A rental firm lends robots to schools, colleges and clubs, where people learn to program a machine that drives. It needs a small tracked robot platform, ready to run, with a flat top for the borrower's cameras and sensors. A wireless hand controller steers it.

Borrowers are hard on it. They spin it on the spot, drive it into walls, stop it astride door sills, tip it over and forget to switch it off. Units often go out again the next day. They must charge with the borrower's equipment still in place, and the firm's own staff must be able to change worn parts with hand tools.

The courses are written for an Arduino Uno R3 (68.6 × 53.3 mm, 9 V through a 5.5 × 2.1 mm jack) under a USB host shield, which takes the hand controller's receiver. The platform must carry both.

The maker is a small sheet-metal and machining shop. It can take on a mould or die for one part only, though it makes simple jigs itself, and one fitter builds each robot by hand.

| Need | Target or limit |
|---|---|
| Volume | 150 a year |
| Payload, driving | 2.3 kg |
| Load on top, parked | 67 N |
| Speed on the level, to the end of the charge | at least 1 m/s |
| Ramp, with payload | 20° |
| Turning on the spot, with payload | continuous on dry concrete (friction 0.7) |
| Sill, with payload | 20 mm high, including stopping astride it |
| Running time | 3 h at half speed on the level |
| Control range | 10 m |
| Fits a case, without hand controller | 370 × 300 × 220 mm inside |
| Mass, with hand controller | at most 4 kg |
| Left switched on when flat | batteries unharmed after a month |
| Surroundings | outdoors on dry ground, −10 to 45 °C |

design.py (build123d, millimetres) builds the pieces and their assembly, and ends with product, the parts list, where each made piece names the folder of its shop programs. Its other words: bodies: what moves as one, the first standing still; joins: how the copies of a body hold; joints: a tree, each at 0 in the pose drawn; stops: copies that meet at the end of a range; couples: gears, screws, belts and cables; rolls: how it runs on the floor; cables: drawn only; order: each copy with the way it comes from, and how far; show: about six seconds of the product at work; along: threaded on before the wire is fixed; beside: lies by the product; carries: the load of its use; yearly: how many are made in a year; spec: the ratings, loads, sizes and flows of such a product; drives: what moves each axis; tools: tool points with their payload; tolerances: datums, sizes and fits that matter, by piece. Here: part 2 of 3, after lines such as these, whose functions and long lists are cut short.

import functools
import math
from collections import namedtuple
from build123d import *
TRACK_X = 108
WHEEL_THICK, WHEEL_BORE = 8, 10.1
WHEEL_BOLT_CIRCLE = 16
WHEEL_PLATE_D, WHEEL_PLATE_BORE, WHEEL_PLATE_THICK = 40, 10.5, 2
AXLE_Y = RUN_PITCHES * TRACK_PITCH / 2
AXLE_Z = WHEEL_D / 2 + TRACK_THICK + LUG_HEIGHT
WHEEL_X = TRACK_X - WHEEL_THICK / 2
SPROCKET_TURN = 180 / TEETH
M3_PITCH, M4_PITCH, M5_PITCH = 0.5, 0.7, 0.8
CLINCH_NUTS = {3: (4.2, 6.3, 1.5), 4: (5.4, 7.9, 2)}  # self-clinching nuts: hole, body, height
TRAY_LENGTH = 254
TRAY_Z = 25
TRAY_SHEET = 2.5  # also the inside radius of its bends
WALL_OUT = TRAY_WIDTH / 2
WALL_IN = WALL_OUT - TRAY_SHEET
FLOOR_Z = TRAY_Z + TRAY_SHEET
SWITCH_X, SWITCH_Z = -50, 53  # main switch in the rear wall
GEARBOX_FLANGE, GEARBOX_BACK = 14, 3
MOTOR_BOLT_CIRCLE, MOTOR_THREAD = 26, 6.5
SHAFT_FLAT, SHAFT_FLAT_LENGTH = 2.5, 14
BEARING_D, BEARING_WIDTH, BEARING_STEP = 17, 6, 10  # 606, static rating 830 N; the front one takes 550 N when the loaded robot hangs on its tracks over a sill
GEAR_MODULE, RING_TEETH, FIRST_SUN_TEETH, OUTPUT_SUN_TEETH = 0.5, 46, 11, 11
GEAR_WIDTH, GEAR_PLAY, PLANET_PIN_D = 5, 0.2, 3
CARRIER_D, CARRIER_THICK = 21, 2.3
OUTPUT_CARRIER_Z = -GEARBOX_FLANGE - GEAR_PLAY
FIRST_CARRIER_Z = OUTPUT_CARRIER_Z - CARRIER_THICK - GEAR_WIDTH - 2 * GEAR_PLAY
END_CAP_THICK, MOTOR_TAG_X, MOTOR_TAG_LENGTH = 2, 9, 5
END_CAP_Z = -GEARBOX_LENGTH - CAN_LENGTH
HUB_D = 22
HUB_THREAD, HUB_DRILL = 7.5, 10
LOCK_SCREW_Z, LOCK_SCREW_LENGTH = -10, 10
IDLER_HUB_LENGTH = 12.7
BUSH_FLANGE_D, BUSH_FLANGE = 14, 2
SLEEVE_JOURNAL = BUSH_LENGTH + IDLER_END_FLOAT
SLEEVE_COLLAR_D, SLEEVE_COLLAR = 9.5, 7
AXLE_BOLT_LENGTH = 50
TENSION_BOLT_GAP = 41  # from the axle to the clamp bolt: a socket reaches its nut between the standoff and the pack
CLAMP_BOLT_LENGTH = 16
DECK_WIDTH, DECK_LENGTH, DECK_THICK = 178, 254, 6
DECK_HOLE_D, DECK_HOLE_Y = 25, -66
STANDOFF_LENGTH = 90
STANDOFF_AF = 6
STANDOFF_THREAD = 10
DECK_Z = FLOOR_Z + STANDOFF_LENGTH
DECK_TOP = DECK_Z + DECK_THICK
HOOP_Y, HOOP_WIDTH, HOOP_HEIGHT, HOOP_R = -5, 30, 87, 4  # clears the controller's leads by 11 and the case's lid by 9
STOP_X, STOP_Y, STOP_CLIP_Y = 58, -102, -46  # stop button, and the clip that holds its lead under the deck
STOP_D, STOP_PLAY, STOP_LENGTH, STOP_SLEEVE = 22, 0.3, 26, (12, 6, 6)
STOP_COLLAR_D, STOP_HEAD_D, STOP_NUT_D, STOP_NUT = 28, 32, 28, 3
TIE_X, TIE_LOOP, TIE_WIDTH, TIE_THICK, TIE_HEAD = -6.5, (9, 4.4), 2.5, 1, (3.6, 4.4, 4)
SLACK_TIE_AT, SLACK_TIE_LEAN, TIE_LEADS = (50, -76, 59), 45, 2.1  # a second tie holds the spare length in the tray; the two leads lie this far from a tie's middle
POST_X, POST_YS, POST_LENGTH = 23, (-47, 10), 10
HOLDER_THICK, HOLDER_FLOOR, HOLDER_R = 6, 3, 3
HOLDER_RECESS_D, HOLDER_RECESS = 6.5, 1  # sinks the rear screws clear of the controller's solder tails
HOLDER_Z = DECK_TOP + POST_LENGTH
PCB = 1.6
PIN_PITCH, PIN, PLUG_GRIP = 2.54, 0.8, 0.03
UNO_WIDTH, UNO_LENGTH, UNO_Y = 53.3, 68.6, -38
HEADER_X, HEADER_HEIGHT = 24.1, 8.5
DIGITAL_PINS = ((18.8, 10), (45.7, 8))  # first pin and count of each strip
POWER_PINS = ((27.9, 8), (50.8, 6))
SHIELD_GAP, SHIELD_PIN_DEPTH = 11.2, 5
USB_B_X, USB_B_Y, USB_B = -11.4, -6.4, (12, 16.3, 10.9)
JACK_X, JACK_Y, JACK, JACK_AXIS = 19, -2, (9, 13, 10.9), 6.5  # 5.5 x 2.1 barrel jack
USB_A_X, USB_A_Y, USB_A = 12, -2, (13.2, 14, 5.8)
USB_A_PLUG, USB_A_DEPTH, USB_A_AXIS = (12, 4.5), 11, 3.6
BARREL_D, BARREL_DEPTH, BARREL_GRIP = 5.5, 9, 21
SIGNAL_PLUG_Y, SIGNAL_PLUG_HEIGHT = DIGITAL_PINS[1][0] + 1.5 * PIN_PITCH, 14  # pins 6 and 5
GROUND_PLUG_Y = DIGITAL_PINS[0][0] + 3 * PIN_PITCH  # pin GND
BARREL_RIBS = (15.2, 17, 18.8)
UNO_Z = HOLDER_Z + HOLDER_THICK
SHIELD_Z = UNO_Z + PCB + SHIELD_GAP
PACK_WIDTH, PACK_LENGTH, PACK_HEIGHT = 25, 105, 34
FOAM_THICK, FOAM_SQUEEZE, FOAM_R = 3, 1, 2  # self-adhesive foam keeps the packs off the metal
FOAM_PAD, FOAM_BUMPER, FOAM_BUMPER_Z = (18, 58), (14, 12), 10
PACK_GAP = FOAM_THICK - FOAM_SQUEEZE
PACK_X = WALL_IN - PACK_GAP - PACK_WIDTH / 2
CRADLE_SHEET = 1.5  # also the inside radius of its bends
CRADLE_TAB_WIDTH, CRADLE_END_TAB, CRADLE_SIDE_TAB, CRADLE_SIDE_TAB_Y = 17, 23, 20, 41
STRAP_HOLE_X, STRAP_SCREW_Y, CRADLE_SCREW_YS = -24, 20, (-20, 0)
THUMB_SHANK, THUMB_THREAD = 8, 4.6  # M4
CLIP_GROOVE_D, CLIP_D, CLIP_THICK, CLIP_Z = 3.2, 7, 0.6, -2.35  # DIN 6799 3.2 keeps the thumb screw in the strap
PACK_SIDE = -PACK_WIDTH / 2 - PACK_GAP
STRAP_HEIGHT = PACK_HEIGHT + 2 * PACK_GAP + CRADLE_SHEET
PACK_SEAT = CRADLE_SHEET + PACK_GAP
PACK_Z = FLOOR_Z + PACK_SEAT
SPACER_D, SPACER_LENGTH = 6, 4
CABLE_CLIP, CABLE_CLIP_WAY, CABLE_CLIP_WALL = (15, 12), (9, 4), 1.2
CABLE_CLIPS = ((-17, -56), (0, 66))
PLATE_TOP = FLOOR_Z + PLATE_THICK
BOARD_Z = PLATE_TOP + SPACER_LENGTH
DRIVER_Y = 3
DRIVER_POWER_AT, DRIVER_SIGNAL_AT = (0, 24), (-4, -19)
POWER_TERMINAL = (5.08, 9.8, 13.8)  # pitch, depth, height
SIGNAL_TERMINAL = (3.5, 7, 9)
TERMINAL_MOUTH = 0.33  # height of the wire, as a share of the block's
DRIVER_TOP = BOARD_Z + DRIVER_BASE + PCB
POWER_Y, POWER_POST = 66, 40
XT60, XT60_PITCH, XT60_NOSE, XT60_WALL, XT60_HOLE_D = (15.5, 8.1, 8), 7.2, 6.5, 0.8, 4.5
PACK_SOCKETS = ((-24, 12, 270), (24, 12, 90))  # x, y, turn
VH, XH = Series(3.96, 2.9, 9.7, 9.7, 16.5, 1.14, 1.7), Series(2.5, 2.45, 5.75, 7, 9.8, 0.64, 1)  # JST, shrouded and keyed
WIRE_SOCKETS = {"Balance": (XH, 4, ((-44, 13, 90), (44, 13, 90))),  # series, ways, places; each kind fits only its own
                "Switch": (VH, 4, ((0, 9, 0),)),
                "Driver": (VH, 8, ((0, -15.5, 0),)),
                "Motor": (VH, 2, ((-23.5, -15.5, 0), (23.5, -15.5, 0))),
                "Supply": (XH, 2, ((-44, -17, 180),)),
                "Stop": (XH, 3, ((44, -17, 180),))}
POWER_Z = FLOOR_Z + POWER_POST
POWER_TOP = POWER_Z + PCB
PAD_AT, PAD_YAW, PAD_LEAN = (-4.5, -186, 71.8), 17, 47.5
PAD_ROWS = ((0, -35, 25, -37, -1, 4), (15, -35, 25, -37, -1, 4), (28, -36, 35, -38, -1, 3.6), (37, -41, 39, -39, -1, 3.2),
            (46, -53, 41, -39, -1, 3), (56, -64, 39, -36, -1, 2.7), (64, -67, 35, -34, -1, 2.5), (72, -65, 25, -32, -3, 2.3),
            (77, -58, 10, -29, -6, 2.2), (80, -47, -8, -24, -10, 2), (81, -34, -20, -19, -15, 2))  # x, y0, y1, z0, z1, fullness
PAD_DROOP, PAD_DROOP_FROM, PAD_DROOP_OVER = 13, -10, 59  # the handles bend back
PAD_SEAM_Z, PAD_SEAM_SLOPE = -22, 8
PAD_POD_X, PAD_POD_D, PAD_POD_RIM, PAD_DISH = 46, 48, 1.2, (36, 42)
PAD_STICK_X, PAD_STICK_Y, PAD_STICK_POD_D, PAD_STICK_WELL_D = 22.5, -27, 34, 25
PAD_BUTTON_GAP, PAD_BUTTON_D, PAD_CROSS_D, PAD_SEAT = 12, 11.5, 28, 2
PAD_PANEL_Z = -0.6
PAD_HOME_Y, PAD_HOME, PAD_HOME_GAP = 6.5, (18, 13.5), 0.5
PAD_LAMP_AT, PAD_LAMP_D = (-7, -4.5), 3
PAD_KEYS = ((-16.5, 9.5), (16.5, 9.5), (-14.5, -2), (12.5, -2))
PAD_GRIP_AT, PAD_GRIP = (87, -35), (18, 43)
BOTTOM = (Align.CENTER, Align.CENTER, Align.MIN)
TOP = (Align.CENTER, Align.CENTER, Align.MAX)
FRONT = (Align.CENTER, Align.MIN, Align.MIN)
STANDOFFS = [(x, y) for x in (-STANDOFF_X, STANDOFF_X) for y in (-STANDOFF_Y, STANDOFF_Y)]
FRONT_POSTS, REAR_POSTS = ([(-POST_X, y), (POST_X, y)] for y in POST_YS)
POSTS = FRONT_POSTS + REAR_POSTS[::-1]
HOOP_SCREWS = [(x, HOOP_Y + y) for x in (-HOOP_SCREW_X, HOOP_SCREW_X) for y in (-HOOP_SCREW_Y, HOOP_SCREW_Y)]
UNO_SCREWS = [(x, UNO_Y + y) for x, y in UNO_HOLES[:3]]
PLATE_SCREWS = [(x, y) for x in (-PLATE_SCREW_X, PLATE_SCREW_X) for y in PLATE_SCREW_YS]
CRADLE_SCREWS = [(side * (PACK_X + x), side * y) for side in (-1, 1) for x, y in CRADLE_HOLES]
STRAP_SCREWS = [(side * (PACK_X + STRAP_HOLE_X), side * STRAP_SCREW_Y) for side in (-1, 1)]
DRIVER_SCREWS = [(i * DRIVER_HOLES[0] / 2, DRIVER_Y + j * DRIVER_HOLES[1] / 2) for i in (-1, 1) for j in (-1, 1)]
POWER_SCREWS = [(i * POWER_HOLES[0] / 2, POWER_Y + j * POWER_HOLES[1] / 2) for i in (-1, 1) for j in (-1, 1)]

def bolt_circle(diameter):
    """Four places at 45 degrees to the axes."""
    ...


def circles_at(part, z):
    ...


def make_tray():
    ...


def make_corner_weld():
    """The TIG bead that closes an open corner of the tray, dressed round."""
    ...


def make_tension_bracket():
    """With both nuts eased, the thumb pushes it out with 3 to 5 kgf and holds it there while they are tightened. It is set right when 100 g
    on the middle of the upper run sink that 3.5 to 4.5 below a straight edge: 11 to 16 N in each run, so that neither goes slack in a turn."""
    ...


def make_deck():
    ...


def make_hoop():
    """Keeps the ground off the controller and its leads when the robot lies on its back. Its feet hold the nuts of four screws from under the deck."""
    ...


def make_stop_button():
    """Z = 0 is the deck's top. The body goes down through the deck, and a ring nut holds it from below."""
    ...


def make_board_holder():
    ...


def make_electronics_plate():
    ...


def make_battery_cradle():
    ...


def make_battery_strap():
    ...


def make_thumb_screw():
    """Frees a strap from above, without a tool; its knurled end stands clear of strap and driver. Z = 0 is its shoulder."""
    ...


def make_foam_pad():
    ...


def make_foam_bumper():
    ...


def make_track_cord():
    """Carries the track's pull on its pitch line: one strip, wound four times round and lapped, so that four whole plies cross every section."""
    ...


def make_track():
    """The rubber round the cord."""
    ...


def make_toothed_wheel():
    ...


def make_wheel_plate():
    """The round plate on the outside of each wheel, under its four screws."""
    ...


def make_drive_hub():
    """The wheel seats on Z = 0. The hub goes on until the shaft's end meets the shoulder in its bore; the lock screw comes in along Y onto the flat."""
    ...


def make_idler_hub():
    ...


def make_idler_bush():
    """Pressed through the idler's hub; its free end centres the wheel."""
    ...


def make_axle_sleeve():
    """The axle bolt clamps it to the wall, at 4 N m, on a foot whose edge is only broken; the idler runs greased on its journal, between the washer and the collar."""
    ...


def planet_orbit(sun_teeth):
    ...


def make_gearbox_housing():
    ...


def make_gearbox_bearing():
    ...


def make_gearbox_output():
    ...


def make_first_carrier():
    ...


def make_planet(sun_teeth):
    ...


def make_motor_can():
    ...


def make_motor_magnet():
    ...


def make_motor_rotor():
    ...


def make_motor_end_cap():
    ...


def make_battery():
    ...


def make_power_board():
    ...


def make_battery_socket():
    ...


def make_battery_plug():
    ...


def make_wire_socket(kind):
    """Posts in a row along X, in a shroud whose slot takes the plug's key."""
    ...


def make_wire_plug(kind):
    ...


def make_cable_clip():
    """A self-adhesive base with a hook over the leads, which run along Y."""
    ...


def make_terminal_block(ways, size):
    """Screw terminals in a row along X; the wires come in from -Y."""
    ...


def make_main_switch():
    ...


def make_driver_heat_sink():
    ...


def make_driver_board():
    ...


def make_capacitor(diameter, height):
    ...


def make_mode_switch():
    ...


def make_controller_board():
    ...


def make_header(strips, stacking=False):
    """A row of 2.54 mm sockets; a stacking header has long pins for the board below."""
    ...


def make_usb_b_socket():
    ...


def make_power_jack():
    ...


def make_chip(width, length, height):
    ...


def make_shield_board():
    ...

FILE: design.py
def make_usb_a_socket():
    with BuildPart() as socket:
        Box(USB_A[0], USB_A[1], USB_A_AXIS + USB_A[2] / 2, align=FRONT)
        fillet(socket.edges().filter_by(Axis.Y), 0.6)
        with Locations((0, 0, USB_A_AXIS)):
            Box(USB_A_PLUG[0], USB_A_DEPTH, USB_A_PLUG[1] - PLUG_GRIP, align=(Align.CENTER, Align.MIN, Align.CENTER), mode=Mode.SUBTRACT)
    return socket.part


def make_receiver():
    with BuildPart() as receiver:
        Box(15.5, 6.5, 6.4, align=(Align.CENTER, Align.MAX, Align.CENTER))
        fillet(receiver.edges().filter_by(Axis.Y), 0.8)
        Box(USB_A_PLUG[0], USB_A_DEPTH, USB_A_PLUG[1], align=(Align.CENTER, Align.MIN, Align.CENTER))
    return receiver.part


def make_barrel_plug():
    with BuildPart() as plug:
        with BuildSketch(Plane.XZ):
            Polygon((0, -BARREL_DEPTH), (BARREL_D / 2, -BARREL_DEPTH), (BARREL_D / 2, 0), (5.3, 0), (5.3, 9), (4.6, 13), (3.2, 16), (2.6, BARREL_GRIP), (0, BARREL_GRIP), align=None)
            with Locations(*[(2.3, z) for z in BARREL_RIBS]):
                Rectangle(3, 0.8, align=Align.MIN, mode=Mode.SUBTRACT)  # gaps between the ribs of its bend relief
        revolve(axis=Axis.Z)
    return plug.part


def make_reset_button():
    with BuildPart() as button:
        Box(6, 6, 2.5, align=BOTTOM)
        Cylinder(3.5 / 2, 4.3, align=BOTTOM)
    return button.part


def make_crystal():
    with BuildPart() as crystal:
        with BuildSketch():
            SlotOverall(11, 4.6)
        extrude(amount=3.5)
        fillet(crystal.edges().group_by(Axis.Z)[-1], 0.6)
    return crystal.part


def make_signal_plug(ways):
    with BuildPart() as plug:
        Box(PIN_PITCH, ways * PIN_PITCH, SIGNAL_PLUG_HEIGHT, align=BOTTOM)
        with GridLocations(0, PIN_PITCH, 1, ways):
            Box(PIN, PIN, SHIELD_PIN_DEPTH, align=TOP)
    return plug.part


def make_cable_tie():
    """Gathers the controller's leads, in the tray and where they come through the deck."""
    with BuildPart() as tie:
        with BuildSketch():
            SlotOverall(TIE_LOOP[0] + 2 * TIE_THICK, TIE_LOOP[1] + 2 * TIE_THICK)
            SlotOverall(*TIE_LOOP, mode=Mode.SUBTRACT)
        extrude(amount=TIE_WIDTH / 2, both=True)
        with Locations((-TIE_LOOP[0] / 2 - TIE_THICK / 4, 0)):
            Box(*TIE_HEAD, align=(Align.MAX, Align.CENTER, Align.CENTER))
    return tie.part


# Gamepad, bought as one unit; only its outside is drawn

def even_rows(rows, count):
    """Rows at even steps, on curves that pass through the given ones and never overshoot them."""
    steps = [math.hypot(b[0] - a[0], max(abs(v - u) for u, v in zip(a[1:5], b[1:5])) / 2) for a, b in zip(rows, rows[1:])]
    rates = [[(v - u) / h for u, v in zip(a, b)] for a, b, h in zip(rows, rows[1:], steps)]
    slopes = [rates[0], *([2 * p * q / (p + q) if p * q > 0 else 0 for p, q in zip(a, b)] for a, b in zip(rates, rates[1:])), rates[-1]]
    out = []
    for i in range(count):
        s, k = i * sum(steps) / (count - 1), 0
        while k < len(steps) - 1 and s > steps[k]:
            s, k = s - steps[k], k + 1
        t, h = s / steps[k], steps[k]
        out.append([(1 + 2 * t) * (1 - t) ** 2 * a + t * (1 - t) ** 2 * h * p + t * t * (3 - 2 * t) * b + t * t * (t - 1) * h * q
                    for a, b, p, q in zip(rows[k], rows[k + 1], slopes[k], slopes[k + 1])])
    return out


@functools.cache
def gamepad_body():
    """One loft across the pad, through sections that bend back toward the tips of the handles."""
    sections = []
    for x, y0, y1, z0, z1, n in even_rows([(-row[0], *row[1:]) for row in PAD_ROWS[:0:-1]] + list(PAD_ROWS), 37):
        points = []
        for a in map(math.radians, range(0, 360, 15)):
            reach = (abs(math.cos(a)) ** n + abs(math.sin(a)) ** n) ** (-1 / n)
            y = (y0 + y1 + (y1 - y0) * reach * math.cos(a)) / 2
            z = (z0 + z1 + (z1 - z0) * reach * math.sin(a)) / 2
            points.append((x, y, z - PAD_DROOP * (max(PAD_DROOP_FROM - y, 0) / PAD_DROOP_OVER) ** 2))
        sections.append(Wire([Edge.make_spline(points, periodic=True, parameters=list(range(len(points) + 1)))]))
    return Solid.make_loft(sections)


def gamepad_stick_pods():
    with BuildPart() as pods:
        with Locations((-PAD_STICK_X, PAD_STICK_Y, 2), (PAD_STICK_X, PAD_STICK_Y, 2)):
            Cylinder(PAD_STICK_POD_D / 2, 36, align=TOP)
        fillet(pods.edges().group_by(Axis.Z)[0], 9)
        chamfer(pods.edges().group_by(Axis.Z)[-1], 0.6)
        with Locations((-PAD_STICK_X, PAD_STICK_Y, 2), (PAD_STICK_X, PAD_STICK_Y, 2)):
            Cone(PAD_STICK_POD_D / 2 - 1.5, PAD_STICK_WELL_D / 2 + 0.3, 2, align=BOTTOM)  # bezel
    return pods.part


def gamepad_half(keep):
    with BuildPart() as half:
        add(gamepad_body())
        add(gamepad_stick_pods())
        split(bisect_by=Plane(Pos(0, 0, PAD_SEAM_Z) * Rot(PAD_SEAM_SLOPE, 0, 0)), keep=keep)
    return half.part


def gamepad_grip_zone(side):
    with BuildPart() as zone:
        with BuildSketch():
            with Locations((side * PAD_GRIP_AT[0], PAD_GRIP_AT[1])):
                Ellipse(*PAD_GRIP)
        extrude(amount=-70)
    return zone.part


def make_gamepad_face():
    with BuildPart() as pods:
        with Locations((-PAD_POD_X, 0, PAD_POD_RIM), (PAD_POD_X, 0, PAD_POD_RIM)):
            Cylinder(PAD_POD_D / 2, 14 + PAD_POD_RIM, align=TOP)
            chamfer(pods.edges().group_by(Axis.Z)[-1], 0.5)
            Cone(PAD_DISH[0] / 2, PAD_DISH[1] / 2, PAD_POD_RIM, align=TOP, mode=Mode.SUBTRACT)
        with Locations((0, 2, PAD_PANEL_Z)):
            Box(2 * PAD_POD_X, 26, 8, align=TOP)
    with BuildPart() as face:
        add(gamepad_half(Keep.TOP))
        for side in (-1, 1):
            add(gamepad_grip_zone(side), mode=Mode.SUBTRACT)
        add(pods.part)
        with Locations((-PAD_STICK_X, PAD_STICK_Y, -4), (PAD_STICK_X, PAD_STICK_Y, -4)):
            Cylinder(PAD_STICK_WELL_D / 2, 10, align=BOTTOM, mode=Mode.SUBTRACT)
        with BuildSketch(Plane.XY.offset(PAD_PANEL_Z)):
            with Locations((0, PAD_HOME_Y)):
                SlotOverall(*[size + 2 * PAD_HOME_GAP for size in PAD_HOME])
            with Locations(PAD_LAMP_AT):
                Circle(PAD_LAMP_D / 2)
        extrude(amount=-PAD_SEAT, mode=Mode.SUBTRACT)
        with Locations((-PAD_POD_X, 0, -PAD_SEAT)):
            Cylinder(PAD_CROSS_D / 2, 10, align=BOTTOM, mode=Mode.SUBTRACT)
        with Locations((PAD_POD_X, 0, -PAD_SEAT)):
            with PolarLocations(PAD_BUTTON_GAP, 4):
                Cylinder(PAD_BUTTON_D / 2, 10, align=BOTTOM, mode=Mode.SUBTRACT)
    return face.part


def make_gamepad_back():
    with BuildPart() as back:
        add(gamepad_half(Keep.BOTTOM))
    return back.part


def make_gamepad_grip(side):
    with BuildPart() as grip:
        add(gamepad_half(Keep.TOP))
        add(gamepad_grip_zone(side), mode=Mode.INTERSECT)
    return grip.part


def make_gamepad_stick():
    ball = PAD_STICK_WELL_D / 2 - 0.3
    with BuildPart() as stick:
        with BuildSketch(Plane.XZ):
            with BuildLine():
                Polyline((0, 15.5), (0, 0), (ball, 0), (ball, 4))
                RadiusArc((ball, 4), (4.5, 8.5), -14)
                Polyline((4.5, 8.5), (4.5, 10), (10, 10.5))
                RadiusArc((10, 10.5), (10, 13.7), -1.7)
                RadiusArc((10, 13.7), (0, 15.5), -29)
            make_face()
        revolve(axis=Axis.Z)
    return stick.part


def make_gamepad_cross():
    with BuildPart() as cross:
        with Locations((0, 0, -PAD_SEAT)):
            Cylinder(PAD_CROSS_D / 2, PAD_SEAT + 2.5, align=BOTTOM)
        fillet(circles_at(cross, 2.5), 1)
        with BuildSketch():
            RectangleRounded(25, 8.5, 1.5)
            RectangleRounded(8.5, 25, 1.5)
        extrude(amount=4.2)
    return cross.part


def make_gamepad_button():
    with BuildPart() as button:
        with Locations((0, 0, -PAD_SEAT)):
            Cylinder(PAD_BUTTON_D / 2, PAD_SEAT + 4, align=BOTTOM)
        fillet(circles_at(button, 4), 2.2)
    return button.part


def make_gamepad_home_key():
    with BuildPart() as key:
        with BuildSketch(Plane.XY.offset(-PAD_SEAT)):
            SlotOverall(*PAD_HOME)
        extrude(amount=PAD_SEAT + 0.8)
        chamfer(key.edges().group_by(Axis.Z)[-1], 0.3)
    return key.part


def make_gamepad_lamp():
    with BuildPart() as lamp:
        Cylinder(PAD_LAMP_D / 2, PAD_SEAT, align=TOP)
    return lamp.part


def make_gamepad_key():
    with BuildPart() as key:
        with BuildSketch():
            SlotOverall(9, 6.2)
        extrude(amount=2)
        fillet(key.edges().group_by(Axis.Z)[-1], 1)
    return key.part


# Standard parts

HEXAGONS = {5: (8, 3.5, 4.7, 6.2), 6: (10, 4, 5.2, 7)}  # across flats, bolt head, nut, nut with its insert
WASHERS = {5: (5.3, 10, 1), 6: (6.4, 12, 1.6)}


def make_pan_screw(length):
    with BuildPart() as screw:
        Cylinder(5.6 / 2, 2.4, align=BOTTOM)
        fillet(circles_at(screw, 2.4), 1.2)
        Cylinder(3 / 2, length, align=TOP)
        chamfer(circles_at(screw, -length), 0.35)
        with Locations((0, 0, 2.4)):
            for turn in (0, 90):
                Box(3, 0.7, 1.5, rotation=(0, 0, turn), align=TOP, mode=Mode.SUBTRACT)
    return screw.part


def make_button_screw(length):
    with BuildPart() as screw:
        Cylinder(5.7 / 2, 1.65, align=BOTTOM)
        fillet(circles_at(screw, 1.65), 1.3)
        Cylinder(3 / 2, length, align=TOP)
        chamfer(circles_at(screw, -length), 0.3)
        with BuildSketch(Plane.XY.offset(1.65)):
            RegularPolygon(2 / 2, 6, major_radius=False)
        extrude(amount=-1.1, mode=Mode.SUBTRACT)
    return screw.part


def make_clinch_nut(d):
    hole, body, height = CLINCH_NUTS[d]
    with BuildPart() as nut:
        Cylinder(body / 2, height, align=BOTTOM)
        Cylinder(hole / 2, 0.9, align=TOP)
        Hole(d / 2)
    return nut.part


def make_retaining_clip():
    """It is open toward +X."""
    with BuildPart() as clip:
        Cylinder(CLIP_D / 2, CLIP_THICK, align=BOTTOM)
        Hole(CLIP_GROOVE_D / 2)
        Box(CLIP_D, 0.85 * CLIP_GROOVE_D, CLIP_THICK, align=(Align.MIN, Align.CENTER, Align.MIN), mode=Mode.SUBTRACT)
    return clip.part


def make_clamp_bolt():
    with BuildPart() as bolt:
        with BuildSketch(Plane.XZ):
            with BuildLine():
                Polyline((0, 3), (0, 0), (6.5, 0), (6.5, 0.6))
                RadiusArc((6.5, 0.6), (0, 3), -10.1)
            make_face()
        revolve(axis=Axis.Z)
        Box(5.2, 5.2, 3.5, align=TOP)
        Cylinder(5 / 2, CLAMP_BOLT_LENGTH, align=TOP)
        chamfer(circles_at(bolt, -CLAMP_BOLT_LENGTH), 0.6)
    return bolt.part


def make_lock_screw():
    with BuildPart() as screw:
        Cylinder(7 / 2, 4, align=BOTTOM)
        Cylinder(4 / 2, LOCK_SCREW_LENGTH, align=TOP)
        chamfer([*circles_at(screw, 4), *circles_at(screw, -LOCK_SCREW_LENGTH)], 0.4)
        with BuildSketch(Plane.XY.offset(4)):
            RegularPolygon(3 / 2, 6, major_radius=False)
        extrude(amount=-2.2, mode=Mode.SUBTRACT)
    return screw.part


def hexagon(across_flats, height):
    with BuildPart() as prism:
        with BuildSketch():
            RegularPolygon(across_flats / 2, 6, major_radius=False)
        extrude(amount=height)
    return prism.part


def make_hex_bolt(d, length):
    with BuildPart() as bolt:
        add(hexagon(*HEXAGONS[d][:2]))
        Cylinder(d / 2, length, align=TOP)
        chamfer(circles_at(bolt, -length), 0.6)
    return bolt.part


def make_lock_nut(d):
    across_flats, _, height, overall = HEXAGONS[d]
    with BuildPart() as nut:
        add(hexagon(across_flats, height))
        Cylinder(0.46 * across_flats, overall, align=BOTTOM)
        fillet(circles_at(nut, overall), 0.5)
        Hole(d / 2)
    return nut.part


def make_ring(bore, outside, length):
    with BuildPart() as ring:
        Cylinder(outside / 2, length, align=BOTTOM)
        Hole(bore / 2)
    return ring.part


def make_standoff(length):
    with BuildPart() as standoff:
        add(hexagon(STANDOFF_AF, length))
        Cylinder(3 / 2, STANDOFF_THREAD, align=BOTTOM, mode=Mode.SUBTRACT)
        with Locations((0, 0, length)):
            Cylinder(3 / 2, STANDOFF_THREAD, align=TOP, mode=Mode.SUBTRACT)
    return standoff.part


# Places. The left side is the right one turned about Z, so the motors lie in opposite corners.

SIDES = [Rot(0, 0, 180), Rot(0, 0, 0)]
FLIP = Rot(180, 0, 0)
OUTWARD = Plane.YZ.location
MOTORS = [side * Pos(WALL_IN, AXLE_Y, AXLE_Z) * OUTWARD for side in SIDES]
SPROCKETS = [side * Pos(WHEEL_X, AXLE_Y, AXLE_Z) * OUTWARD * Rot(0, 0, SPROCKET_TURN) for side in SIDES]
IDLERS = [side * Pos(WHEEL_X, -AXLE_Y, AXLE_Z) * OUTWARD for side in SIDES]
AXLES = [side * Pos(WALL_OUT, -AXLE_Y, AXLE_Z) * OUTWARD for side in SIDES]
CLAMPS = [axle * Pos(TENSION_BOLT_GAP, 0) for axle in AXLES]
CRADLES = [side * Pos(PACK_X, 0, FLOOR_Z) for side in SIDES]
BUMPERS = [Pos(x, y, FOAM_BUMPER_Z) * Rot(0, 0, turn) * Rot(90, 0, 0) for side in (-1, 1)  # on an end tab, a side tab and the tray's wall
           for x, y, turn in ((0, side * (PACK_LENGTH / 2 + PACK_GAP), 90 - 90 * side), (PACK_SIDE, side * CRADLE_SIDE_TAB_Y, 90), (-PACK_SIDE, side * CRADLE_SIDE_TAB_Y, -90))]
THUMB_SCREWS = [cradle * Pos(STRAP_HOLE_X, STRAP_SCREW_Y, 2 * CRADLE_SHEET) for cradle in CRADLES]
TRACKS = [Pos(-TRACK_X, 0, AXLE_Z) * OUTWARD * Rot(0, 0, 180), Pos(TRACK_X, 0, AXLE_Z) * OUTWARD]
SLEEVE_Z = TRAY_SHEET + WASHERS[6][2]
UNO = Pos(0, UNO_Y, UNO_Z + PCB)
SHIELD = Pos(0, UNO_Y, SHIELD_Z + PCB)
DRIVER = Pos(0, DRIVER_Y, DRIVER_TOP)
DRIVER_POWER = DRIVER * Pos(*DRIVER_POWER_AT) * Rot(0, 0, 180)
DRIVER_SIGNAL = DRIVER * Pos(*DRIVER_SIGNAL_AT)
SOCKETS = [Pos(x, POWER_Y + y, POWER_TOP) * Rot(0, 0, turn) for x, y, turn in PACK_SOCKETS]
WIRED = {kind: [Pos(x, POWER_Y + y, POWER_TOP) * Rot(0, 0, turn) for x, y, turn in places] for kind, (_, _, places) in WIRE_SOCKETS.items()}
SWITCH = Pos(SWITCH_X, TRAY_LENGTH / 2, SWITCH_Z) * Rot(-90, 0, 0)
STOP = Pos(STOP_X, STOP_Y, DECK_TOP)
CLIPS = [Pos(x, y, FLOOR_Z) for x, y in CABLE_CLIPS] + [Pos(STOP_X, STOP_CLIP_Y, DECK_Z) * FLIP]
BARREL = UNO * Pos(JACK_X, JACK_Y, JACK_AXIS) * Rot(90, 0, 0)
SIGNAL_PLUG = SHIELD * Pos(-HEADER_X, SIGNAL_PLUG_Y, HEADER_HEIGHT)
GROUND_PLUG = SHIELD * Pos(-HEADER_X, GROUND_PLUG_Y, HEADER_HEIGHT)
TIES = [Pos(TIE_X, DECK_HOLE_Y, DECK_TOP + TIE_HEAD[2] / 2), Pos(*SLACK_TIE_AT) * Rot(0, -SLACK_TIE_LEAN, 0)]
GAMEPAD = Pos(*PAD_AT) * Rot(0, 0, PAD_YAW) * Rot(PAD_LEAN, 0, 0)


def planets(motor, z, sun_teeth, turn):
    return [motor * Rot(0, 0, turn + 120 * k) * Pos(planet_orbit(sun_teeth), 0, z - CARRIER_THICK - GEAR_PLAY) for k in range(3)]


if __name__ == "__main__":
    screw = {length: make_pan_screw(length) for length in (8, 10, 12, 16)}
    button_screw = {length: make_button_screw(length) for length in (6, 12)}
    clinch_nut = {d: make_clinch_nut(d) for d in CLINCH_NUTS}
    wire_socket, wire_plug = ({kind: make(kind) for kind in WIRE_SOCKETS} for make in (make_wire_socket, make_wire_plug))
    washer = {d: make_ring(*WASHERS[d]) for d in WASHERS}
    nut = {d: make_lock_nut(d) for d in HEXAGONS}
    track, cord, wheel, wheel_plate, bead = make_track(), make_track_cord(), make_toothed_wheel(), make_wheel_plate(), make_corner_weld()
    drive_hub, idler_hub, bush, sleeve, bracket = make_drive_hub(), make_idler_hub(), make_idler_bush(), make_axle_sleeve(), make_tension_bracket()
    lock_screw, axle_bolt, clamp_bolt = make_lock_screw(), make_hex_bolt(6, AXLE_BOLT_LENGTH), make_clamp_bolt()
    housing, bearing, output, carrier = make_gearbox_housing(), make_gearbox_bearing(), make_gearbox_output(), make_first_carrier()
    output_planet, first_planet = make_planet(OUTPUT_SUN_TEETH), make_planet(FIRST_SUN_TEETH)
    can, magnet, rotor, end_cap = make_motor_can(), make_motor_magnet(), make_motor_rotor(), make_motor_end_cap()
    cradle, strap, pad, battery = make_battery_cradle(), make_battery_strap(), make_foam_pad(), make_battery()
    socket, plug, cable_clip, tie = make_battery_socket(), make_battery_plug(), make_cable_clip(), make_cable_tie()
    bumper, thumb_screw, retaining_clip, power_post = make_foam_bumper(), make_thumb_screw(), make_retaining_clip(), make_standoff(POWER_POST)
    standoff, post, spacer = make_standoff(STANDOFF_LENGTH), make_standoff(POST_LENGTH), make_ring(3.2, SPACER_D, SPACER_LENGTH)
    driver_capacitor, controller_capacitor = make_capacitor(10, 11), make_capacitor(6.3, 5.5)
    stick, button, key = make_gamepad_stick(), make_gamepad_button(), make_gamepad_key()
    corners = [Pos(i * WALL_OUT, j * TRAY_LENGTH / 2, TRAY_Z + 1.5 * TRAY_SHEET) * Rot(0, 0, 90 * k) for k, (i, j) in enumerate(((1, 1), (-1, 1), (-1, -1), (1, -1)))]

    assembly = Compound(children=[
        Pos(0, 0, TRAY_Z) * make_tray(),  # Tray-1
        *[at * bead for at in corners],  # Corner weld
        *[at * track for at in TRACKS],  # Track
        *[at * cord for at in TRACKS],  # Track cord
        *[at * wheel for at in SPROCKETS + IDLERS],  # Toothed wheel
        *[at * Pos(0, 0, WHEEL_THICK) * wheel_plate for at in SPROCKETS + IDLERS],  # Wheel plate
        *[at * Pos(x, y, WHEEL_THICK + WHEEL_PLATE_THICK) * screw[16] for at in SPROCKETS + IDLERS for x, y in bolt_circle(WHEEL_BOLT_CIRCLE)],  # Wheel screw, thread lock
        *[at * drive_hub for at in SPROCKETS],  # Drive hub
        *[at * Pos(0, SHAFT_FLAT + LOCK_SCREW_LENGTH, LOCK_SCREW_Z) * Rot(-90, 0, 0) * lock_screw for at in SPROCKETS],  # Hub screw, thread lock
        *[at * idler_hub for at in IDLERS],  # Idler hub
        *[at * Pos(0, 0, -IDLER_HUB_LENGTH - BUSH_FLANGE) * bush for at in IDLERS],  # Idler bush
        *[at * bracket for at in AXLES],  # Tension bracket
        *[at * Pos(0, 0, SLEEVE_Z) * sleeve for at in AXLES],  # Axle sleeve
        *[at * Pos(0, 0, SLEEVE_Z + SLEEVE_JOURNAL + SLEEVE_COLLAR) * axle_bolt for at in AXLES],  # Axle bolt
        *[at * Pos(0, 0, z) * washer[6] for z in (TRAY_SHEET, -SLEEVE_Z) for at in AXLES],  # Axle washer
        *[at * Pos(0, 0, -SLEEVE_Z) * FLIP * nut[6] for at in AXLES],  # Axle nut
        *[at * Pos(0, 0, TRAY_SHEET) * clamp_bolt for at in CLAMPS],  # Clamp bolt
        *[at * Pos(0, 0, -TRAY_SHEET) * FLIP * washer[5] for at in CLAMPS],  # Clamp washer
        *[at * Pos(0, 0, -TRAY_SHEET - WASHERS[5][2]) * FLIP * nut[5] for at in CLAMPS],  # Clamp nut
        *[at * housing for at in MOTORS],  # Gearbox housing
        *[at * Pos(0, 0, k * BEARING_STEP - GEARBOX_FLANGE) * bearing for at in MOTORS for k in range(2)],  # Gearbox bearing
        *[at * Rot(0, 0, SPROCKET_TURN) * output for at in MOTORS],  # Gearbox output
        *[at * output_planet for motor in MOTORS for at in planets(motor, OUTPUT_CARRIER_Z, OUTPUT_SUN_TEETH, SPROCKET_TURN)],  # Output planet
        *[at * carrier for at in MOTORS],  # First carrier
        *[at * first_planet for motor in MOTORS for at in planets(motor, FIRST_CARRIER_Z, FIRST_SUN_TEETH, 0)],  # First planet
        *[at * can for at in MOTORS],  # Motor can
        *[at * Rot(0, 0, turn) * magnet for at in MOTORS for turn in (25, 205)],  # Motor magnet
        *[at * rotor for at in MOTORS],  # Motor rotor
        *[at * end_cap for at in MOTORS],  # Motor end cap
        *[at * Pos(x, y, TRAY_SHEET) * screw[8] for at in MOTORS for x, y in bolt_circle(MOTOR_BOLT_CIRCLE)],  # Motor screw, thread lock
        *[at * cradle for at in CRADLES],  # Battery cradle
        *[at * Pos(0, 0, PACK_SEAT) * battery for at in CRADLES],  # Battery
        *[at * Pos(0, 0, CRADLE_SHEET) * strap for at in CRADLES],  # Battery strap
        *[at * Pos(0, 0, z) * pad for z in (STRAP_HEIGHT - FOAM_THICK, CRADLE_SHEET) for at in CRADLES],  # Foam pad
        *[at * place * bumper for at in CRADLES for place in BUMPERS],  # Foam bumper
        *[Pos(x, y, TRAY_Z) * FLIP * screw[8] for x, y in CRADLE_SCREWS],  # Cradle screw, nylon patch
        *[Pos(x, y, FLOOR_Z + CRADLE_SHEET) * clinch_nut[3] for x, y in CRADLE_SCREWS],  # Cradle nut
        *[at * thumb_screw for at in THUMB_SCREWS],  # Thumb screw
        *[at * Pos(0, 0, CLIP_Z) * retaining_clip for at in THUMB_SCREWS],  # Retaining clip
        *[Pos(x, y, TRAY_Z) * FLIP * clinch_nut[4] for x, y in STRAP_SCREWS],  # Strap nut
        Pos(0, 0, FLOOR_Z) * make_electronics_plate(),  # Electronics plate-1
        *[Pos(x, y, TRAY_Z) * FLIP * screw[10] for x, y in STANDOFFS + PLATE_SCREWS + POWER_SCREWS],  # Floor screw, nylon patch
        *[Pos(x, y, PLATE_TOP) * spacer for x, y in DRIVER_SCREWS],  # Board spacer
        Pos(0, DRIVER_Y, BOARD_Z) * make_driver_heat_sink(),  # Driver heat sink-1
        DRIVER * Pos(0, 0, -PCB) * make_driver_board(),  # Driver board-1
        DRIVER_POWER * make_terminal_block(6, POWER_TERMINAL),  # Driver power terminal-1
        DRIVER_SIGNAL * make_terminal_block(4, SIGNAL_TERMINAL),  # Driver signal terminal-1
        *[DRIVER * Pos(x, 12) * driver_capacitor for x in (-6, 6)],  # Driver capacitor
        DRIVER * Pos(10, -26) * make_mode_switch(),  # Driver mode switch-1
        *[Pos(x, y, DRIVER_TOP) * screw[16] for x, y in DRIVER_SCREWS],  # Driver screw
        *[Pos(x, y, FLOOR_Z) * power_post for x, y in POWER_SCREWS],  # Power board post
        Pos(0, POWER_Y, POWER_Z) * make_power_board(),  # Power board-1
        *[at * socket for at in SOCKETS],  # Battery socket
        *[at * Pos(0, 0, XT60[2]) * plug for at in SOCKETS],  # Battery plug
        *[at * wire_socket["Balance"] for at in WIRED["Balance"]],  # Balance socket
        *[at * wire_plug["Balance"] for at in WIRED["Balance"]],  # Balance plug
        *[at * wire_socket["Switch"] for at in WIRED["Switch"]],  # Switch socket
        *[at * wire_plug["Switch"] for at in WIRED["Switch"]],  # Switch plug
        *[at * wire_socket["Driver"] for at in WIRED["Driver"]],  # Driver socket
        *[at * wire_plug["Driver"] for at in WIRED["Driver"]],  # Driver plug
        *[at * wire_socket["Motor"] for at in WIRED["Motor"]],  # Motor socket
        *[at * wire_plug["Motor"] for at in WIRED["Motor"]],  # Motor plug
        *[at * wire_socket["Supply"] for at in WIRED["Supply"]],  # Supply socket
        *[at * wire_plug["Supply"] for at in WIRED["Supply"]],  # Supply plug
        *[at * wire_socket["Stop"] for at in WIRED["Stop"]],  # Stop socket
        *[at * wire_plug["Stop"] for at in WIRED["Stop"]],  # Stop plug
        *[Pos(x, y, POWER_TOP) * screw[8] for x, y in POWER_SCREWS],  # Power board screw, nylon patch
        *[at * cable_clip for at in CLIPS],  # Cable clip
        SWITCH * make_main_switch(),  # Main switch-1
        *[Pos(x, y, FLOOR_Z) * standoff for x, y in STANDOFFS],  # Deck standoff
        Pos(0, 0, DECK_Z) * make_deck(),  # Deck-1
        *[Pos(x, y, DECK_TOP) * button_screw[12] for x, y in STANDOFFS],  # Deck screw, nylon patch
        Pos(0, HOOP_Y, DECK_TOP) * make_hoop(),  # Hoop-1
        *[Pos(x, y, DECK_TOP + TRAY_SHEET) * clinch_nut[3] for x, y in HOOP_SCREWS],  # Hoop nut
        *[Pos(x, y, DECK_Z) * FLIP * screw[12] for x, y in HOOP_SCREWS],  # Hoop screw, nylon patch
        STOP * make_stop_button(),  # Stop button-1
        STOP * Pos(0, 0, -DECK_THICK - STOP_NUT) * make_ring(STOP_D, STOP_NUT_D, STOP_NUT),  # Stop nut-1
        *[Pos(x, y, DECK_TOP) * post for x, y in POSTS],  # Holder post
        *[Pos(x, y, DECK_Z) * FLIP * screw[10] for x, y in POSTS],  # Post screw, nylon patch
        Pos(0, 0, HOLDER_Z) * make_board_holder(),  # Board holder-1
        *[Pos(x, y, HOLDER_Z + HOLDER_FLOOR) * screw[8] for x, y in FRONT_POSTS],  # Holder screw, nylon patch
        *[Pos(x, y, HOLDER_Z + HOLDER_FLOOR - HOLDER_RECESS) * button_screw[6] for x, y in REAR_POSTS],  # Holder button screw, nylon patch
        UNO * Pos(0, 0, -PCB) * make_controller_board(),  # Controller board-1
        UNO * Pos(-HEADER_X, 0) * make_header(DIGITAL_PINS),  # Controller digital header-1
        UNO * Pos(HEADER_X, 0) * make_header(POWER_PINS),  # Controller power header-1
        UNO * Pos(USB_B_X, USB_B_Y) * make_usb_b_socket(),  # Controller USB socket-1
        UNO * Pos(JACK_X, JACK_Y) * make_power_jack(),  # Controller power jack-1
        UNO * Pos(10.3, 45) * make_chip(9.5, 35.5, 7),  # Controller chip-1
        *[UNO * Pos(x, 21.5) * controller_capacitor for x in (10.5, 17.5)],  # Controller capacitor
        UNO * Pos(-22.5, 5.5) * make_reset_button(),  # Controller reset button-1
        *[Pos(x, y, UNO_Z + PCB) * screw[8] for x, y in UNO_SCREWS],  # Controller screw
        SHIELD * Pos(0, 0, -PCB) * make_shield_board(),  # Shield board-1
        SHIELD * Pos(-HEADER_X, 0) * make_header(DIGITAL_PINS, stacking=True),  # Shield digital header-1
        SHIELD * Pos(HEADER_X, 0) * make_header(POWER_PINS, stacking=True),  # Shield power header-1
        SHIELD * Pos(USB_A_X, USB_A_Y) * make_usb_a_socket(),  # Shield USB socket-1
        SHIELD * Pos(2, 30) * make_chip(7, 7, 1.2),  # Shield chip-1
        SHIELD * Pos(16, 31) * make_chip(7.5, 5, 3.5),  # Shield regulator-1
        SHIELD * Pos(7, 20) * make_crystal(),  # Shield crystal-1
        SHIELD * Pos(USB_A_X, USB_A_Y, USB_A_AXIS) * make_receiver(),  # Radio receiver-1
        BARREL * make_barrel_plug(),  # Barrel plug-1
        SIGNAL_PLUG * make_signal_plug(2),  # Signal plug-1
        GROUND_PLUG * make_signal_plug(1),  # Ground plug-1
        *[at * tie for at in TIES],  # Cable tie
        GAMEPAD * make_gamepad_face(),  # Gamepad face-1
        GAMEPAD * make_gamepad_back(),  # Gamepad back-1
        GAMEPAD * make_gamepad_grip(-1),  # Gamepad left grip-1
        GAMEPAD * make_gamepad_grip(1),  # Gamepad right grip-1

        *[GAMEPAD * Pos(x, PAD_STICK_Y, -4) * stick for x in (-PAD_STICK_X, PAD_STICK_X)],  # Gamepad stick
        GAMEPAD * Pos(-PAD_POD_X, 0) * make_gamepad_cross(),  # Gamepad cross-1
        GAMEPAD * Pos(PAD_POD_X, -PAD_BUTTON_GAP) * button,  # Gamepad button A-1
        GAMEPAD * Pos(PAD_POD_X + PAD_BUTTON_GAP, 0) * button,  # Gamepad button B-1
        GAMEPAD * Pos(PAD_POD_X - PAD_BUTTON_GAP, 0) * button,  # Gamepad button X-1
        GAMEPAD * Pos(PAD_POD_X, PAD_BUTTON_GAP) * button,  # Gamepad button Y-1
        *[GAMEPAD * Pos(x, y, PAD_PANEL_Z) * key for x, y in PAD_KEYS],  # Gamepad key
        GAMEPAD * Pos(0, PAD_HOME_Y, PAD_PANEL_Z) * make_gamepad_home_key(),  # Gamepad home key-1
        GAMEPAD * Pos(*PAD_LAMP_AT, PAD_PANEL_Z) * make_gamepad_lamp(),  # Gamepad lamp-1
    ])

# Wiring
# 22.2 V, 15 A fuse: two 11.1 V packs in series on the power board, through the fuse, the 16 A main switch (which stops both drives) and the cut-off to the driver's B+ and B-.
# It carries 3 A in a loaded turn, and 14 A for seconds if both motors stall; so switch and driver have two 10 A contacts and two leads for each pole.
# The packs have no protection of their own. The cut-off watches each through its balance plug: it opens when either falls to 10.2 V, 3.4 V a cell,
# or when a balance plug is out of its socket, and closes when both stand above 11.1 V. Once open it draws under 0.03 mA, about what the packs lose by themselves.
# The stop button's contact, closed at rest, lies in the cut-off's control line: pressed, or with its plug out, it opens the cut-off, which stops both motors and the 9 V supply.
# It then stays open until the main switch is turned off and on with the button free, so that freeing the button alone starts nothing.
# The watch on the packs runs on meanwhile, so that the main switch closes the cut-off again at any voltage above 10.2 V.
# For charging, a pack's two plugs are pulled at the rear, with the deck on.
# Motors, 1.5 A rated and 7 A at stall: the driver's channels M1 and M2, 12 A each, back over the power board, through a resettable fuse each
# (holds 2 A, and 1.65 A at 45 C; opens within seconds at stall), then one red and one black lead to each motor. They have no brake or encoder.
# 9 V, 1 A: the power board's step-down converter, by the black twin lead and the barrel plug to the controller, which feeds 5 V to shield and receiver.
# Commands: gamepad, receiver, shield, controller, then the twisted lead: pins 6, 5 and GND to the driver's S1, S2 and 0 V.
# Motors, switch and driver get their leads on the bench; in the robot all are plugged in.

def point(place, x=0, y=0, z=0):
    return (place * Pos(x, y, z)).position


def mouth(place, size, ways, way):
    """Where a wire ends in a terminal block."""
    return point(place, (way - (ways - 1) / 2) * size[0], 0, TERMINAL_MOUTH * size[2])


def crimp(kind, n, way):
    """Where a wire leaves a plug on the power board."""
    series, ways, _ = WIRE_SOCKETS[kind]
    return point(WIRED[kind][n], (way - (ways - 1) / 2) * series.pitch, 0, series.mated)


def lead(d, colour, corners):
    """A wire from its first point to its last, which rounds each corner as widely as the runs beside it allow."""
    corners = [Vector(p) for p in corners]
    stations = [(corners[0], corners[1] - corners[0])]
    for before, corner, after in zip(corners, corners[1:], corners[2:]):
        reach = min((corner - other).length * (0.85 if other is corners[0] or other is corners[-1] else 0.5) for other in (before, after))
        come, go = (corner - before).normalized(), (after - corner).normalized()
        cut = reach * math.tan(math.radians(come.get_angle(go)) / 4)
        middle = [(corner + (go - come).normalized() * cut, come + go)] if come.get_angle(go) > 50 else []
        for place, way in ((corner - come * reach, come), *middle, (corner + go * reach, go)):
            if (place - stations[-1][0]).length > 1:
                stations.append((place, way))
    stations.append((corners[-1], corners[-1] - corners[-2]))
    return {"d": d, "finish": f"{colour} plastic",
            "through": [["frame", [round(v, 2) for v in place], [round(v, 3) for v in way.normalized()]] for place, way in stations]}


def twisted(path, strand, radius=1.4, lay=28):
    """Corners of one of three strands that are twisted round a path."""
    steps = round(4 * path.length / lay)
    across, points = Vector(1, 0, 0), []
    for k in range(steps + 1):
        along = path % (k / steps)
        across = (across - along * across.dot(along)).normalized()
        angle = math.radians(90 * k + 120 * strand)
        points.append(path @ (k / steps) + (across * math.cos(angle) + along.cross(across) * math.sin(angle)) * radius)
    return points


def at_height(place, z):
    return Vector(place.X, place.Y, z)


def at_station(place, y):
    return Vector(place.X, y, place.Z)


AHEAD, BACK, UP, DOWN = (0, -1, 0), (0, 1, 0), (0, 0, 1), (0, 0, -1)
PACK_LEAD_Z, LOOP_Z, SWITCH_LEAD_Z, RISER_Y = PACK_Z + PACK_HEIGHT - 4, 96, 74, 37
CLIP_WAY_Z = FLOOR_Z + CABLE_CLIP_WALL + CABLE_CLIP_WAY[1] / 2
SIGNAL_PATH = Edge.make_spline([Vector(p) for p in (
    (-2, -44, 49), (10, -62, 45), (28, -73, 38), (44, -76, 35), (54, -76, 42), *[point(TIES[1], -TIE_LEADS, 0, z) for z in (-5, 0, 6)],
    (24, -75, 80), (4, -70, 95), (-7, -67, 110), (-8.6, -66.2, 125),
    (-10, -62, 138), (-9.5, -56, 150), (-7, -49, 161), (-5, -39, 171), (-5, -27, 181), (-8, -15, 189))])


def forward(start, x, layer):
    """Corners of a lead from the power board over the driver and through the front clip, in its upper or lower layer."""
    y, z = CABLE_CLIPS[0][1], CLIP_WAY_Z + layer
    return [start, at_height(start, LOOP_Z), (x, RISER_Y - 6, LOOP_Z), (x, 16, 61), (x, -30, 61), (x, y + 19, z), (x, y - 16, z)]


cables = []
for k, colour in enumerate(("red", "black")):
    s = 1 - 2 * k
    for side, socket in zip((-1, 1), SOCKETS):
        start, end = Vector(side * (61 - 2 * s * side), PACK_LENGTH / 2, PACK_LEAD_Z), point(socket, s * XT60_PITCH / 2, 0, 2 * XT60[2])
        turn = Vector(start.X - side * 3, 66 + 2 * s * side, LOOP_Z + 3)
        cables.append(lead(2.6, colour, [start, at_station(start, turn.Y), turn, at_height(end, LOOP_Z + 5), end]))
    for j in (-1, 1):
        way = 2 * k + (j + 1) // 2
        start, end, y = crimp("Switch", 0, way), point(SWITCH, -3.5 * s, -j, -17.1), 93 + 2.2 * way
        cables.append(lead(1.8, "red", [start, at_height(start, LOOP_Z), (start.X, y, LOOP_Z), (start.X - 3, y, SWITCH_LEAD_Z), (end.X, y, SWITCH_LEAD_Z), at_station(end, y), end]))
    tags = [point(motor, s * MOTOR_TAG_X, 0, END_CAP_Z - END_CAP_THICK - MOTOR_TAG_LENGTH) for motor in MOTORS]
    x = CABLE_CLIPS[0][0] + 2 + s
    cables.append(lead(1.6, colour, [*forward(crimp("Motor", 0, 1 - k), x, -1), (36 + s, -86 + s, 35 + s), tags[0] + Vector(13 + s, 0, 0), tags[0]]))
    start, (x, y) = crimp("Motor", 1, 1 - k), CABLE_CLIPS[1]
    cables.append(lead(1.6, colour, [start, at_height(start, LOOP_Z), (start.X, RISER_Y, LOOP_Z), (start.X, RISER_Y + 4, 41), (x + s, y - 18, CLIP_WAY_Z), (x + s, y + 16, CLIP_WAY_Z),
                                     (s - 35, 94, 34), tags[1] - Vector(11 - s, 0, 0), tags[1]]))
    end = point(BARREL, -s, 0, BARREL_GRIP)
    cables.append(lead(1.9, "black", [*forward(crimp("Supply", 0, k), CABLE_CLIPS[0][0] - 2 + s, 1), (10, -68 + 1.2 * s, 35), (40, -65 + s, 31), (62 - s, -68, 32 + s),
                                      *[point(TIES[1], TIE_LEADS - s, 0, z) for z in (-17, 12)], (28, -73, 87 - s), (6, -68, 106 - s), (-4.4 - s, -66, 118), (-4.4 - s, -66, 132), (5 - s, -77, 140), at_station(end, -77), end]))
DRIVER_WAYS = ((0, 0, "red"), (1, 0, "black"), (2, -1, "red"), (2, 1, "red"), (3, -1, "black"), (3, 1, "black"), (4, 0, "black"), (5, 0, "red"))  # M1A, M1B, B+, B-, M2A, M2B
for way, (terminal, twin, colour) in enumerate(DRIVER_WAYS):
    start, end = mouth(DRIVER_POWER, POWER_TERMINAL, 6, 5 - terminal) + Vector(0.65, 0, 0.65) * twin, crimp("Driver", 0, way)
    cables.append(lead(1.8, colour, [start, at_station(start, RISER_Y), (end.X, RISER_Y, LOOP_Z), at_height(end, LOOP_Z), end]))
for n, side in enumerate((-1, 1)):
    start, end = Vector(side * 68, PACK_LENGTH / 2, PACK_LEAD_Z), crimp("Balance", n, 1.5)
    cables.append(lead(3, "#c8691e", [start, at_station(start, 67), (side * 65, 68, 93), at_height(end, 93), end]))
end, z = crimp("Stop", 0, 1), DECK_Z - CABLE_CLIP_WALL - CABLE_CLIP_WAY[1] / 2
cables.append(lead(2, "black", [point(STOP, 0, 0, -STOP_LENGTH - STOP_SLEEVE[2]), (STOP_X, STOP_Y, 78), (STOP_X, STOP_Y + 18, 78),
                                (STOP_X, STOP_CLIP_Y - 19, z), (STOP_X, STOP_CLIP_Y + 16, z), at_height(end, 104), end]))
SIGNAL_ENDS = [point(SIGNAL_PLUG, 0, side * PIN_PITCH / 2, SIGNAL_PLUG_HEIGHT) for side in (1, -1)] + [point(GROUND_PLUG, z=SIGNAL_PLUG_HEIGHT)]
for k, (colour, way, end) in enumerate(zip(("yellow", "#0f8a80", "black"), (3, 2, 0), SIGNAL_ENDS)):
    start = mouth(DRIVER_SIGNAL, SIGNAL_TERMINAL, 4, way)
    cables.append(lead(1.7, colour, [start, at_station(start, -30), *twisted(SIGNAL_PATH, k), at_height(end, 196 - 1.5 * k), end]))


def made(folder, material, finish, **more):
    return {"folder": folder, "material": material, "finish": finish, **more}


def bought(name, material, finish, grams, **more):
    return {"bought": name, "material": material, "finish": finish, "grams": grams, **more}


def tapped(d, pitch, *spans):
    return [{"male": False, "d": d, "pitch": pitch, "from": list(start), "to": list(end)} for start, end in spans]


def through(places, start, end):
    return tapped(3, M3_PITCH, *[((x, y, start), (x, y, end)) for x, y in places])


def copies(name, *numbers):
    return [f"{name}-{n}" for n in numbers]


def run(name, count, first=1):
    return copies(name, *range(first, first + count))


def put(names, way=None, travel=30):
    return {"put": names, "from": list(way), "travel": travel} if way else {"put": names}


SHEET, BAR, STEEL = "aluminium 5052-H32", "aluminium 6061-T6", "mild steel S235"
GEARMOTOR = "32 mm planetary gear motor 24 V 25 W 265 rpm 27:1, brushed, with noise filter and ball bearings for 140 N"
MOTOR_DRIVER = "Sabertooth 2x12 motor driver 24 V 2 x 12 A"
STOP_BUTTON = "emergency stop button 22 mm, one piece, turn to release, 1 NC, for panels up to 6 mm"
CONTROLLER, HOST_SHIELD = "Arduino Uno R3 controller 9 V 0.5 W", "USB host shield MAX3421E 5 V"
WIRELESS_PAD = "Logitech F710 wireless gamepad"
BLACK, GREY, NICKEL = "black plastic", "#3a3a3d plastic", "nickel"

pieces = {
    "Tray": made("tray", SHEET, "aluminium"),
    "Corner weld": bought("TIG filler ER5356 2.4 mm, as laid", SHEET, "aluminium", 0.7),
    "Track": made("track", "rubber NR", "#2c2b2b rubber"),
    "Track cord": made("track_cord", "fabric", "#2c2b2b fabric"),
    "Toothed wheel": made("toothed_wheel", "acetal (POM)", BLACK),
    "Wheel plate": made("wheel_plate", "acetal (POM)", BLACK),
    "Drive hub": made("drive_hub", BAR, "anodised aluminium",
                      threads=through(bolt_circle(WHEEL_BOLT_CIRCLE), 0, -HUB_THREAD) + tapped(4, M4_PITCH, ((0, HUB_D / 2, LOCK_SCREW_Z), (0, SHAFT_FLAT, LOCK_SCREW_Z)))),
    "Idler hub": made("idler_hub", BAR, "anodised aluminium"),
    "Idler bush": made("idler_bush", "phosphor bronze", "bronze"),
    "Axle sleeve": made("axle_sleeve", "alloy steel 42CrMo4", "blackened steel"),
    "Tension bracket": made("tension_bracket", SHEET, "aluminium"),
    "Battery cradle": made("battery_cradle", SHEET, "aluminium"),
    "Battery strap": made("battery_strap", SHEET, "aluminium"),
    "Thumb screw": made("thumb_screw", "brass C360", "brass",
                        threads=[{"male": True, "d": 4, "pitch": M4_PITCH, "from": [0, 0, -THUMB_SHANK], "to": [0, 0, THUMB_THREAD - THUMB_SHANK]}]),
    "Foam pad": made("foam_pad", "foam", "black foam"),
    "Foam bumper": made("foam_bumper", "foam", "black foam"),
    "Electronics plate": made("electronics_plate", "ABS", BLACK),
    "Deck": made("deck", "ABS", "#3c3d40 plastic"),
    "Hoop": made("hoop", SHEET, "aluminium"),
    "Board holder": made("board_holder", "PC", "clear"),
    "Power board": made("power_board", "FR4", "green plastic"),
    "Gearbox housing": bought(GEARMOTOR, STEEL, NICKEL, 74, threads=through(bolt_circle(MOTOR_BOLT_CIRCLE), 0, -MOTOR_THREAD)),
    "Gearbox bearing": bought(GEARMOTOR, "bearing steel 100Cr6", "steel", 6),
    "Gearbox output": bought(GEARMOTOR, "steel C45", "steel", 14),
    "Output planet": bought(GEARMOTOR, "steel C45", "steel", 2),
    "First carrier": bought(GEARMOTOR, "steel C45", "steel", 8),
    "First planet": bought(GEARMOTOR, "phenolic laminate", "#b08a50 plastic", 0.4),
    "Motor can": bought(GEARMOTOR, "steel DC01", "zinc steel", 66),
    "Motor magnet": bought(GEARMOTOR, "sintered steel", GREY, 23),
    "Motor rotor": bought(GEARMOTOR, "electrical steel M400-50A", "copper", 83),
    "Motor end cap": bought(GEARMOTOR, "PA6-GF30", BLACK, 5),
    "Battery": bought("lithium polymer battery 3S 11.1 V 2.2 Ah", "PVC", "#1c3f86 plastic", 180),
    "Battery socket": bought("XT60 board socket 30 A", "PA6", "#e8a51c plastic", 3.5),
    "Battery plug": bought("XT60 plug 30 A", "PA6", "#e8a51c plastic", 3.5),
    **{f"{kind} {part}": bought(f"JST {name} {part} {ways} way {amps} A", "PA6", "white plastic", round(grams * ways, 1))
       for kind, (series, ways, _) in WIRE_SOCKETS.items() for part in ("socket", "plug")
       for name, amps, grams in [("VH", 10, 0.5) if series is VH else ("XH", 3, 0.1)]},
    "Cable clip": bought("self-adhesive cable clip 15 x 12", "PA6", BLACK, 0.5),
    "Main switch": bought("rocker switch 19 x 13, 16 A 28 V DC", "PA6", BLACK, 5),
    "Stop button": bought(STOP_BUTTON, "PA6", "#d0201c plastic", 22,
                          threads=[{"male": True, "d": STOP_D, "pitch": 1, "from": [0, 0, -1], "to": [0, 0, -STOP_LENGTH]}]),
    "Stop nut": bought(STOP_BUTTON, "PA6", BLACK, 2, threads=tapped(STOP_D, 1, ((0, 0, 0), (0, 0, STOP_NUT)))),
    "Driver heat sink": bought(MOTOR_DRIVER, "aluminium 6063-T6", "aluminium", 34),
    "Driver board": bought(MOTOR_DRIVER, "FR4", "#17271f plastic", 14),
    "Driver power terminal": bought(MOTOR_DRIVER, "PA6", "#3f8a55 plastic", 8),
    "Driver signal terminal": bought(MOTOR_DRIVER, "PA6", "#3f8a55 plastic", 3),
    "Driver capacitor": bought(MOTOR_DRIVER, BAR, "aluminium", 1.5),
    "Driver mode switch": bought(MOTOR_DRIVER, "PA6", "#2f55a8 plastic", 0.5),
    "Controller board": bought(CONTROLLER, "FR4", "#1a7f93 plastic", 13),
    "Controller digital header": bought(CONTROLLER, "PA6", BLACK, 1.5),
    "Controller power header": bought(CONTROLLER, "PA6", BLACK, 1.2),
    "Controller USB socket": bought(CONTROLLER, "brass C260", NICKEL, 3.5),
    "Controller power jack": bought(CONTROLLER, "PA6", BLACK, 1.5),
    "Controller chip": bought(CONTROLLER, "bakelite", BLACK, 3.5),
    "Controller capacitor": bought(CONTROLLER, BAR, "aluminium", 0.3),
    "Controller reset button": bought(CONTROLLER, "PA6", BLACK, 0.2),
    "Shield board": bought(HOST_SHIELD, "FR4", "#5f9db3 plastic", 12),
    "Shield digital header": bought(HOST_SHIELD, "PA6", BLACK, 2),
    "Shield power header": bought(HOST_SHIELD, "PA6", BLACK, 1.6),
    "Shield USB socket": bought(HOST_SHIELD, "brass C260", NICKEL, 2),
    "Shield chip": bought(HOST_SHIELD, "bakelite", BLACK, 0.2),
    "Shield regulator": bought(HOST_SHIELD, "bakelite", BLACK, 0.3),
    "Shield crystal": bought(HOST_SHIELD, "brass C260", NICKEL, 0.5),
    "Radio receiver": bought("Logitech USB nano receiver 2.4 GHz", "ABS", BLACK, 2),
    "Barrel plug": bought("DC barrel plug 5.5 x 2.1", "PVC", GREY, 4),
    "Signal plug": bought("crimp plug 2 way 2.54 mm", "PA6", BLACK, 0.6),
    "Ground plug": bought("crimp plug 1 way 2.54 mm", "PA6", BLACK, 0.3),
    "Cable tie": bought("cable tie 2.5 x 100, trimmed", "PA6", BLACK, 0.2),
    "Gamepad face": bought(WIRELESS_PAD, "ABS", "#d4d4d6 plastic", 95),
    "Gamepad back": bought(WIRELESS_PAD, "ABS", "#2a2a2c plastic", 160),
    "Gamepad left grip": bought(WIRELESS_PAD, "ABS", GREY, 8),
    "Gamepad right grip": bought(WIRELESS_PAD, "ABS", GREY, 8),
    "Gamepad stick": bought(WIRELESS_PAD, "ABS", GREY, 3),
    "Gamepad cross": bought(WIRELESS_PAD, "ABS", GREY, 2),
    "Gamepad button A": bought(WIRELESS_PAD, "ABS", "#6fa81e plastic", 0.5),
    "Gamepad button B": bought(WIRELESS_PAD, "ABS", "#e03020 plastic", 0.5),
    "Gamepad button X": bought(WIRELESS_PAD, "ABS", "#2f78d8 plastic", 0.5),
    "Gamepad button Y": bought(WIRELESS_PAD, "ABS", "#f09a10 plastic", 0.5),
    "Gamepad key": bought(WIRELESS_PAD, "ABS", GREY, 0.2),
    "Gamepad home key": bought(WIRELESS_PAD, "ABS", "#d4d4d6 plastic", 0.5),
    "Gamepad lamp": bought(WIRELESS_PAD, "PC", GREY, 0.1),
    **{name: bought(f"hexagon standoff M3 x {length}, 6 across flats", BAR, "aluminium", grams,
                    threads=through([(0, 0)], 0, STANDOFF_THREAD) + through([(0, 0)], length, length - STANDOFF_THREAD))
       for name, length, grams in (("Deck standoff", STANDOFF_LENGTH, 7), ("Power board post", POWER_POST, 3))},
    "Holder post": bought("hexagon standoff M3 x 10, 6 across flats", STEEL, "zinc steel", 2, threads=through([(0, 0)], 0, POST_LENGTH)),
    "Board spacer": bought("round spacer 6 x 3.2 x 4", "PA6", "white plastic", 0.15),
    "Hub screw, thread lock": {"bought": f"ISO4762 M4x{LOCK_SCREW_LENGTH}", "finish": "blackened steel"},
    "Deck screw, nylon patch": {"bought": "ISO7380 M3x12", "finish": "zinc steel"},
    "Clamp bolt": bought(f"DIN 603 cup square bolt M5 x {CLAMP_BOLT_LENGTH}", "bolt steel 23MnB4", "zinc steel", 4.4,
                         threads=[{"male": True, "d": 5, "pitch": M5_PITCH, "from": [0, 0, -4.5], "to": [0, 0, -CLAMP_BOLT_LENGTH]}]),
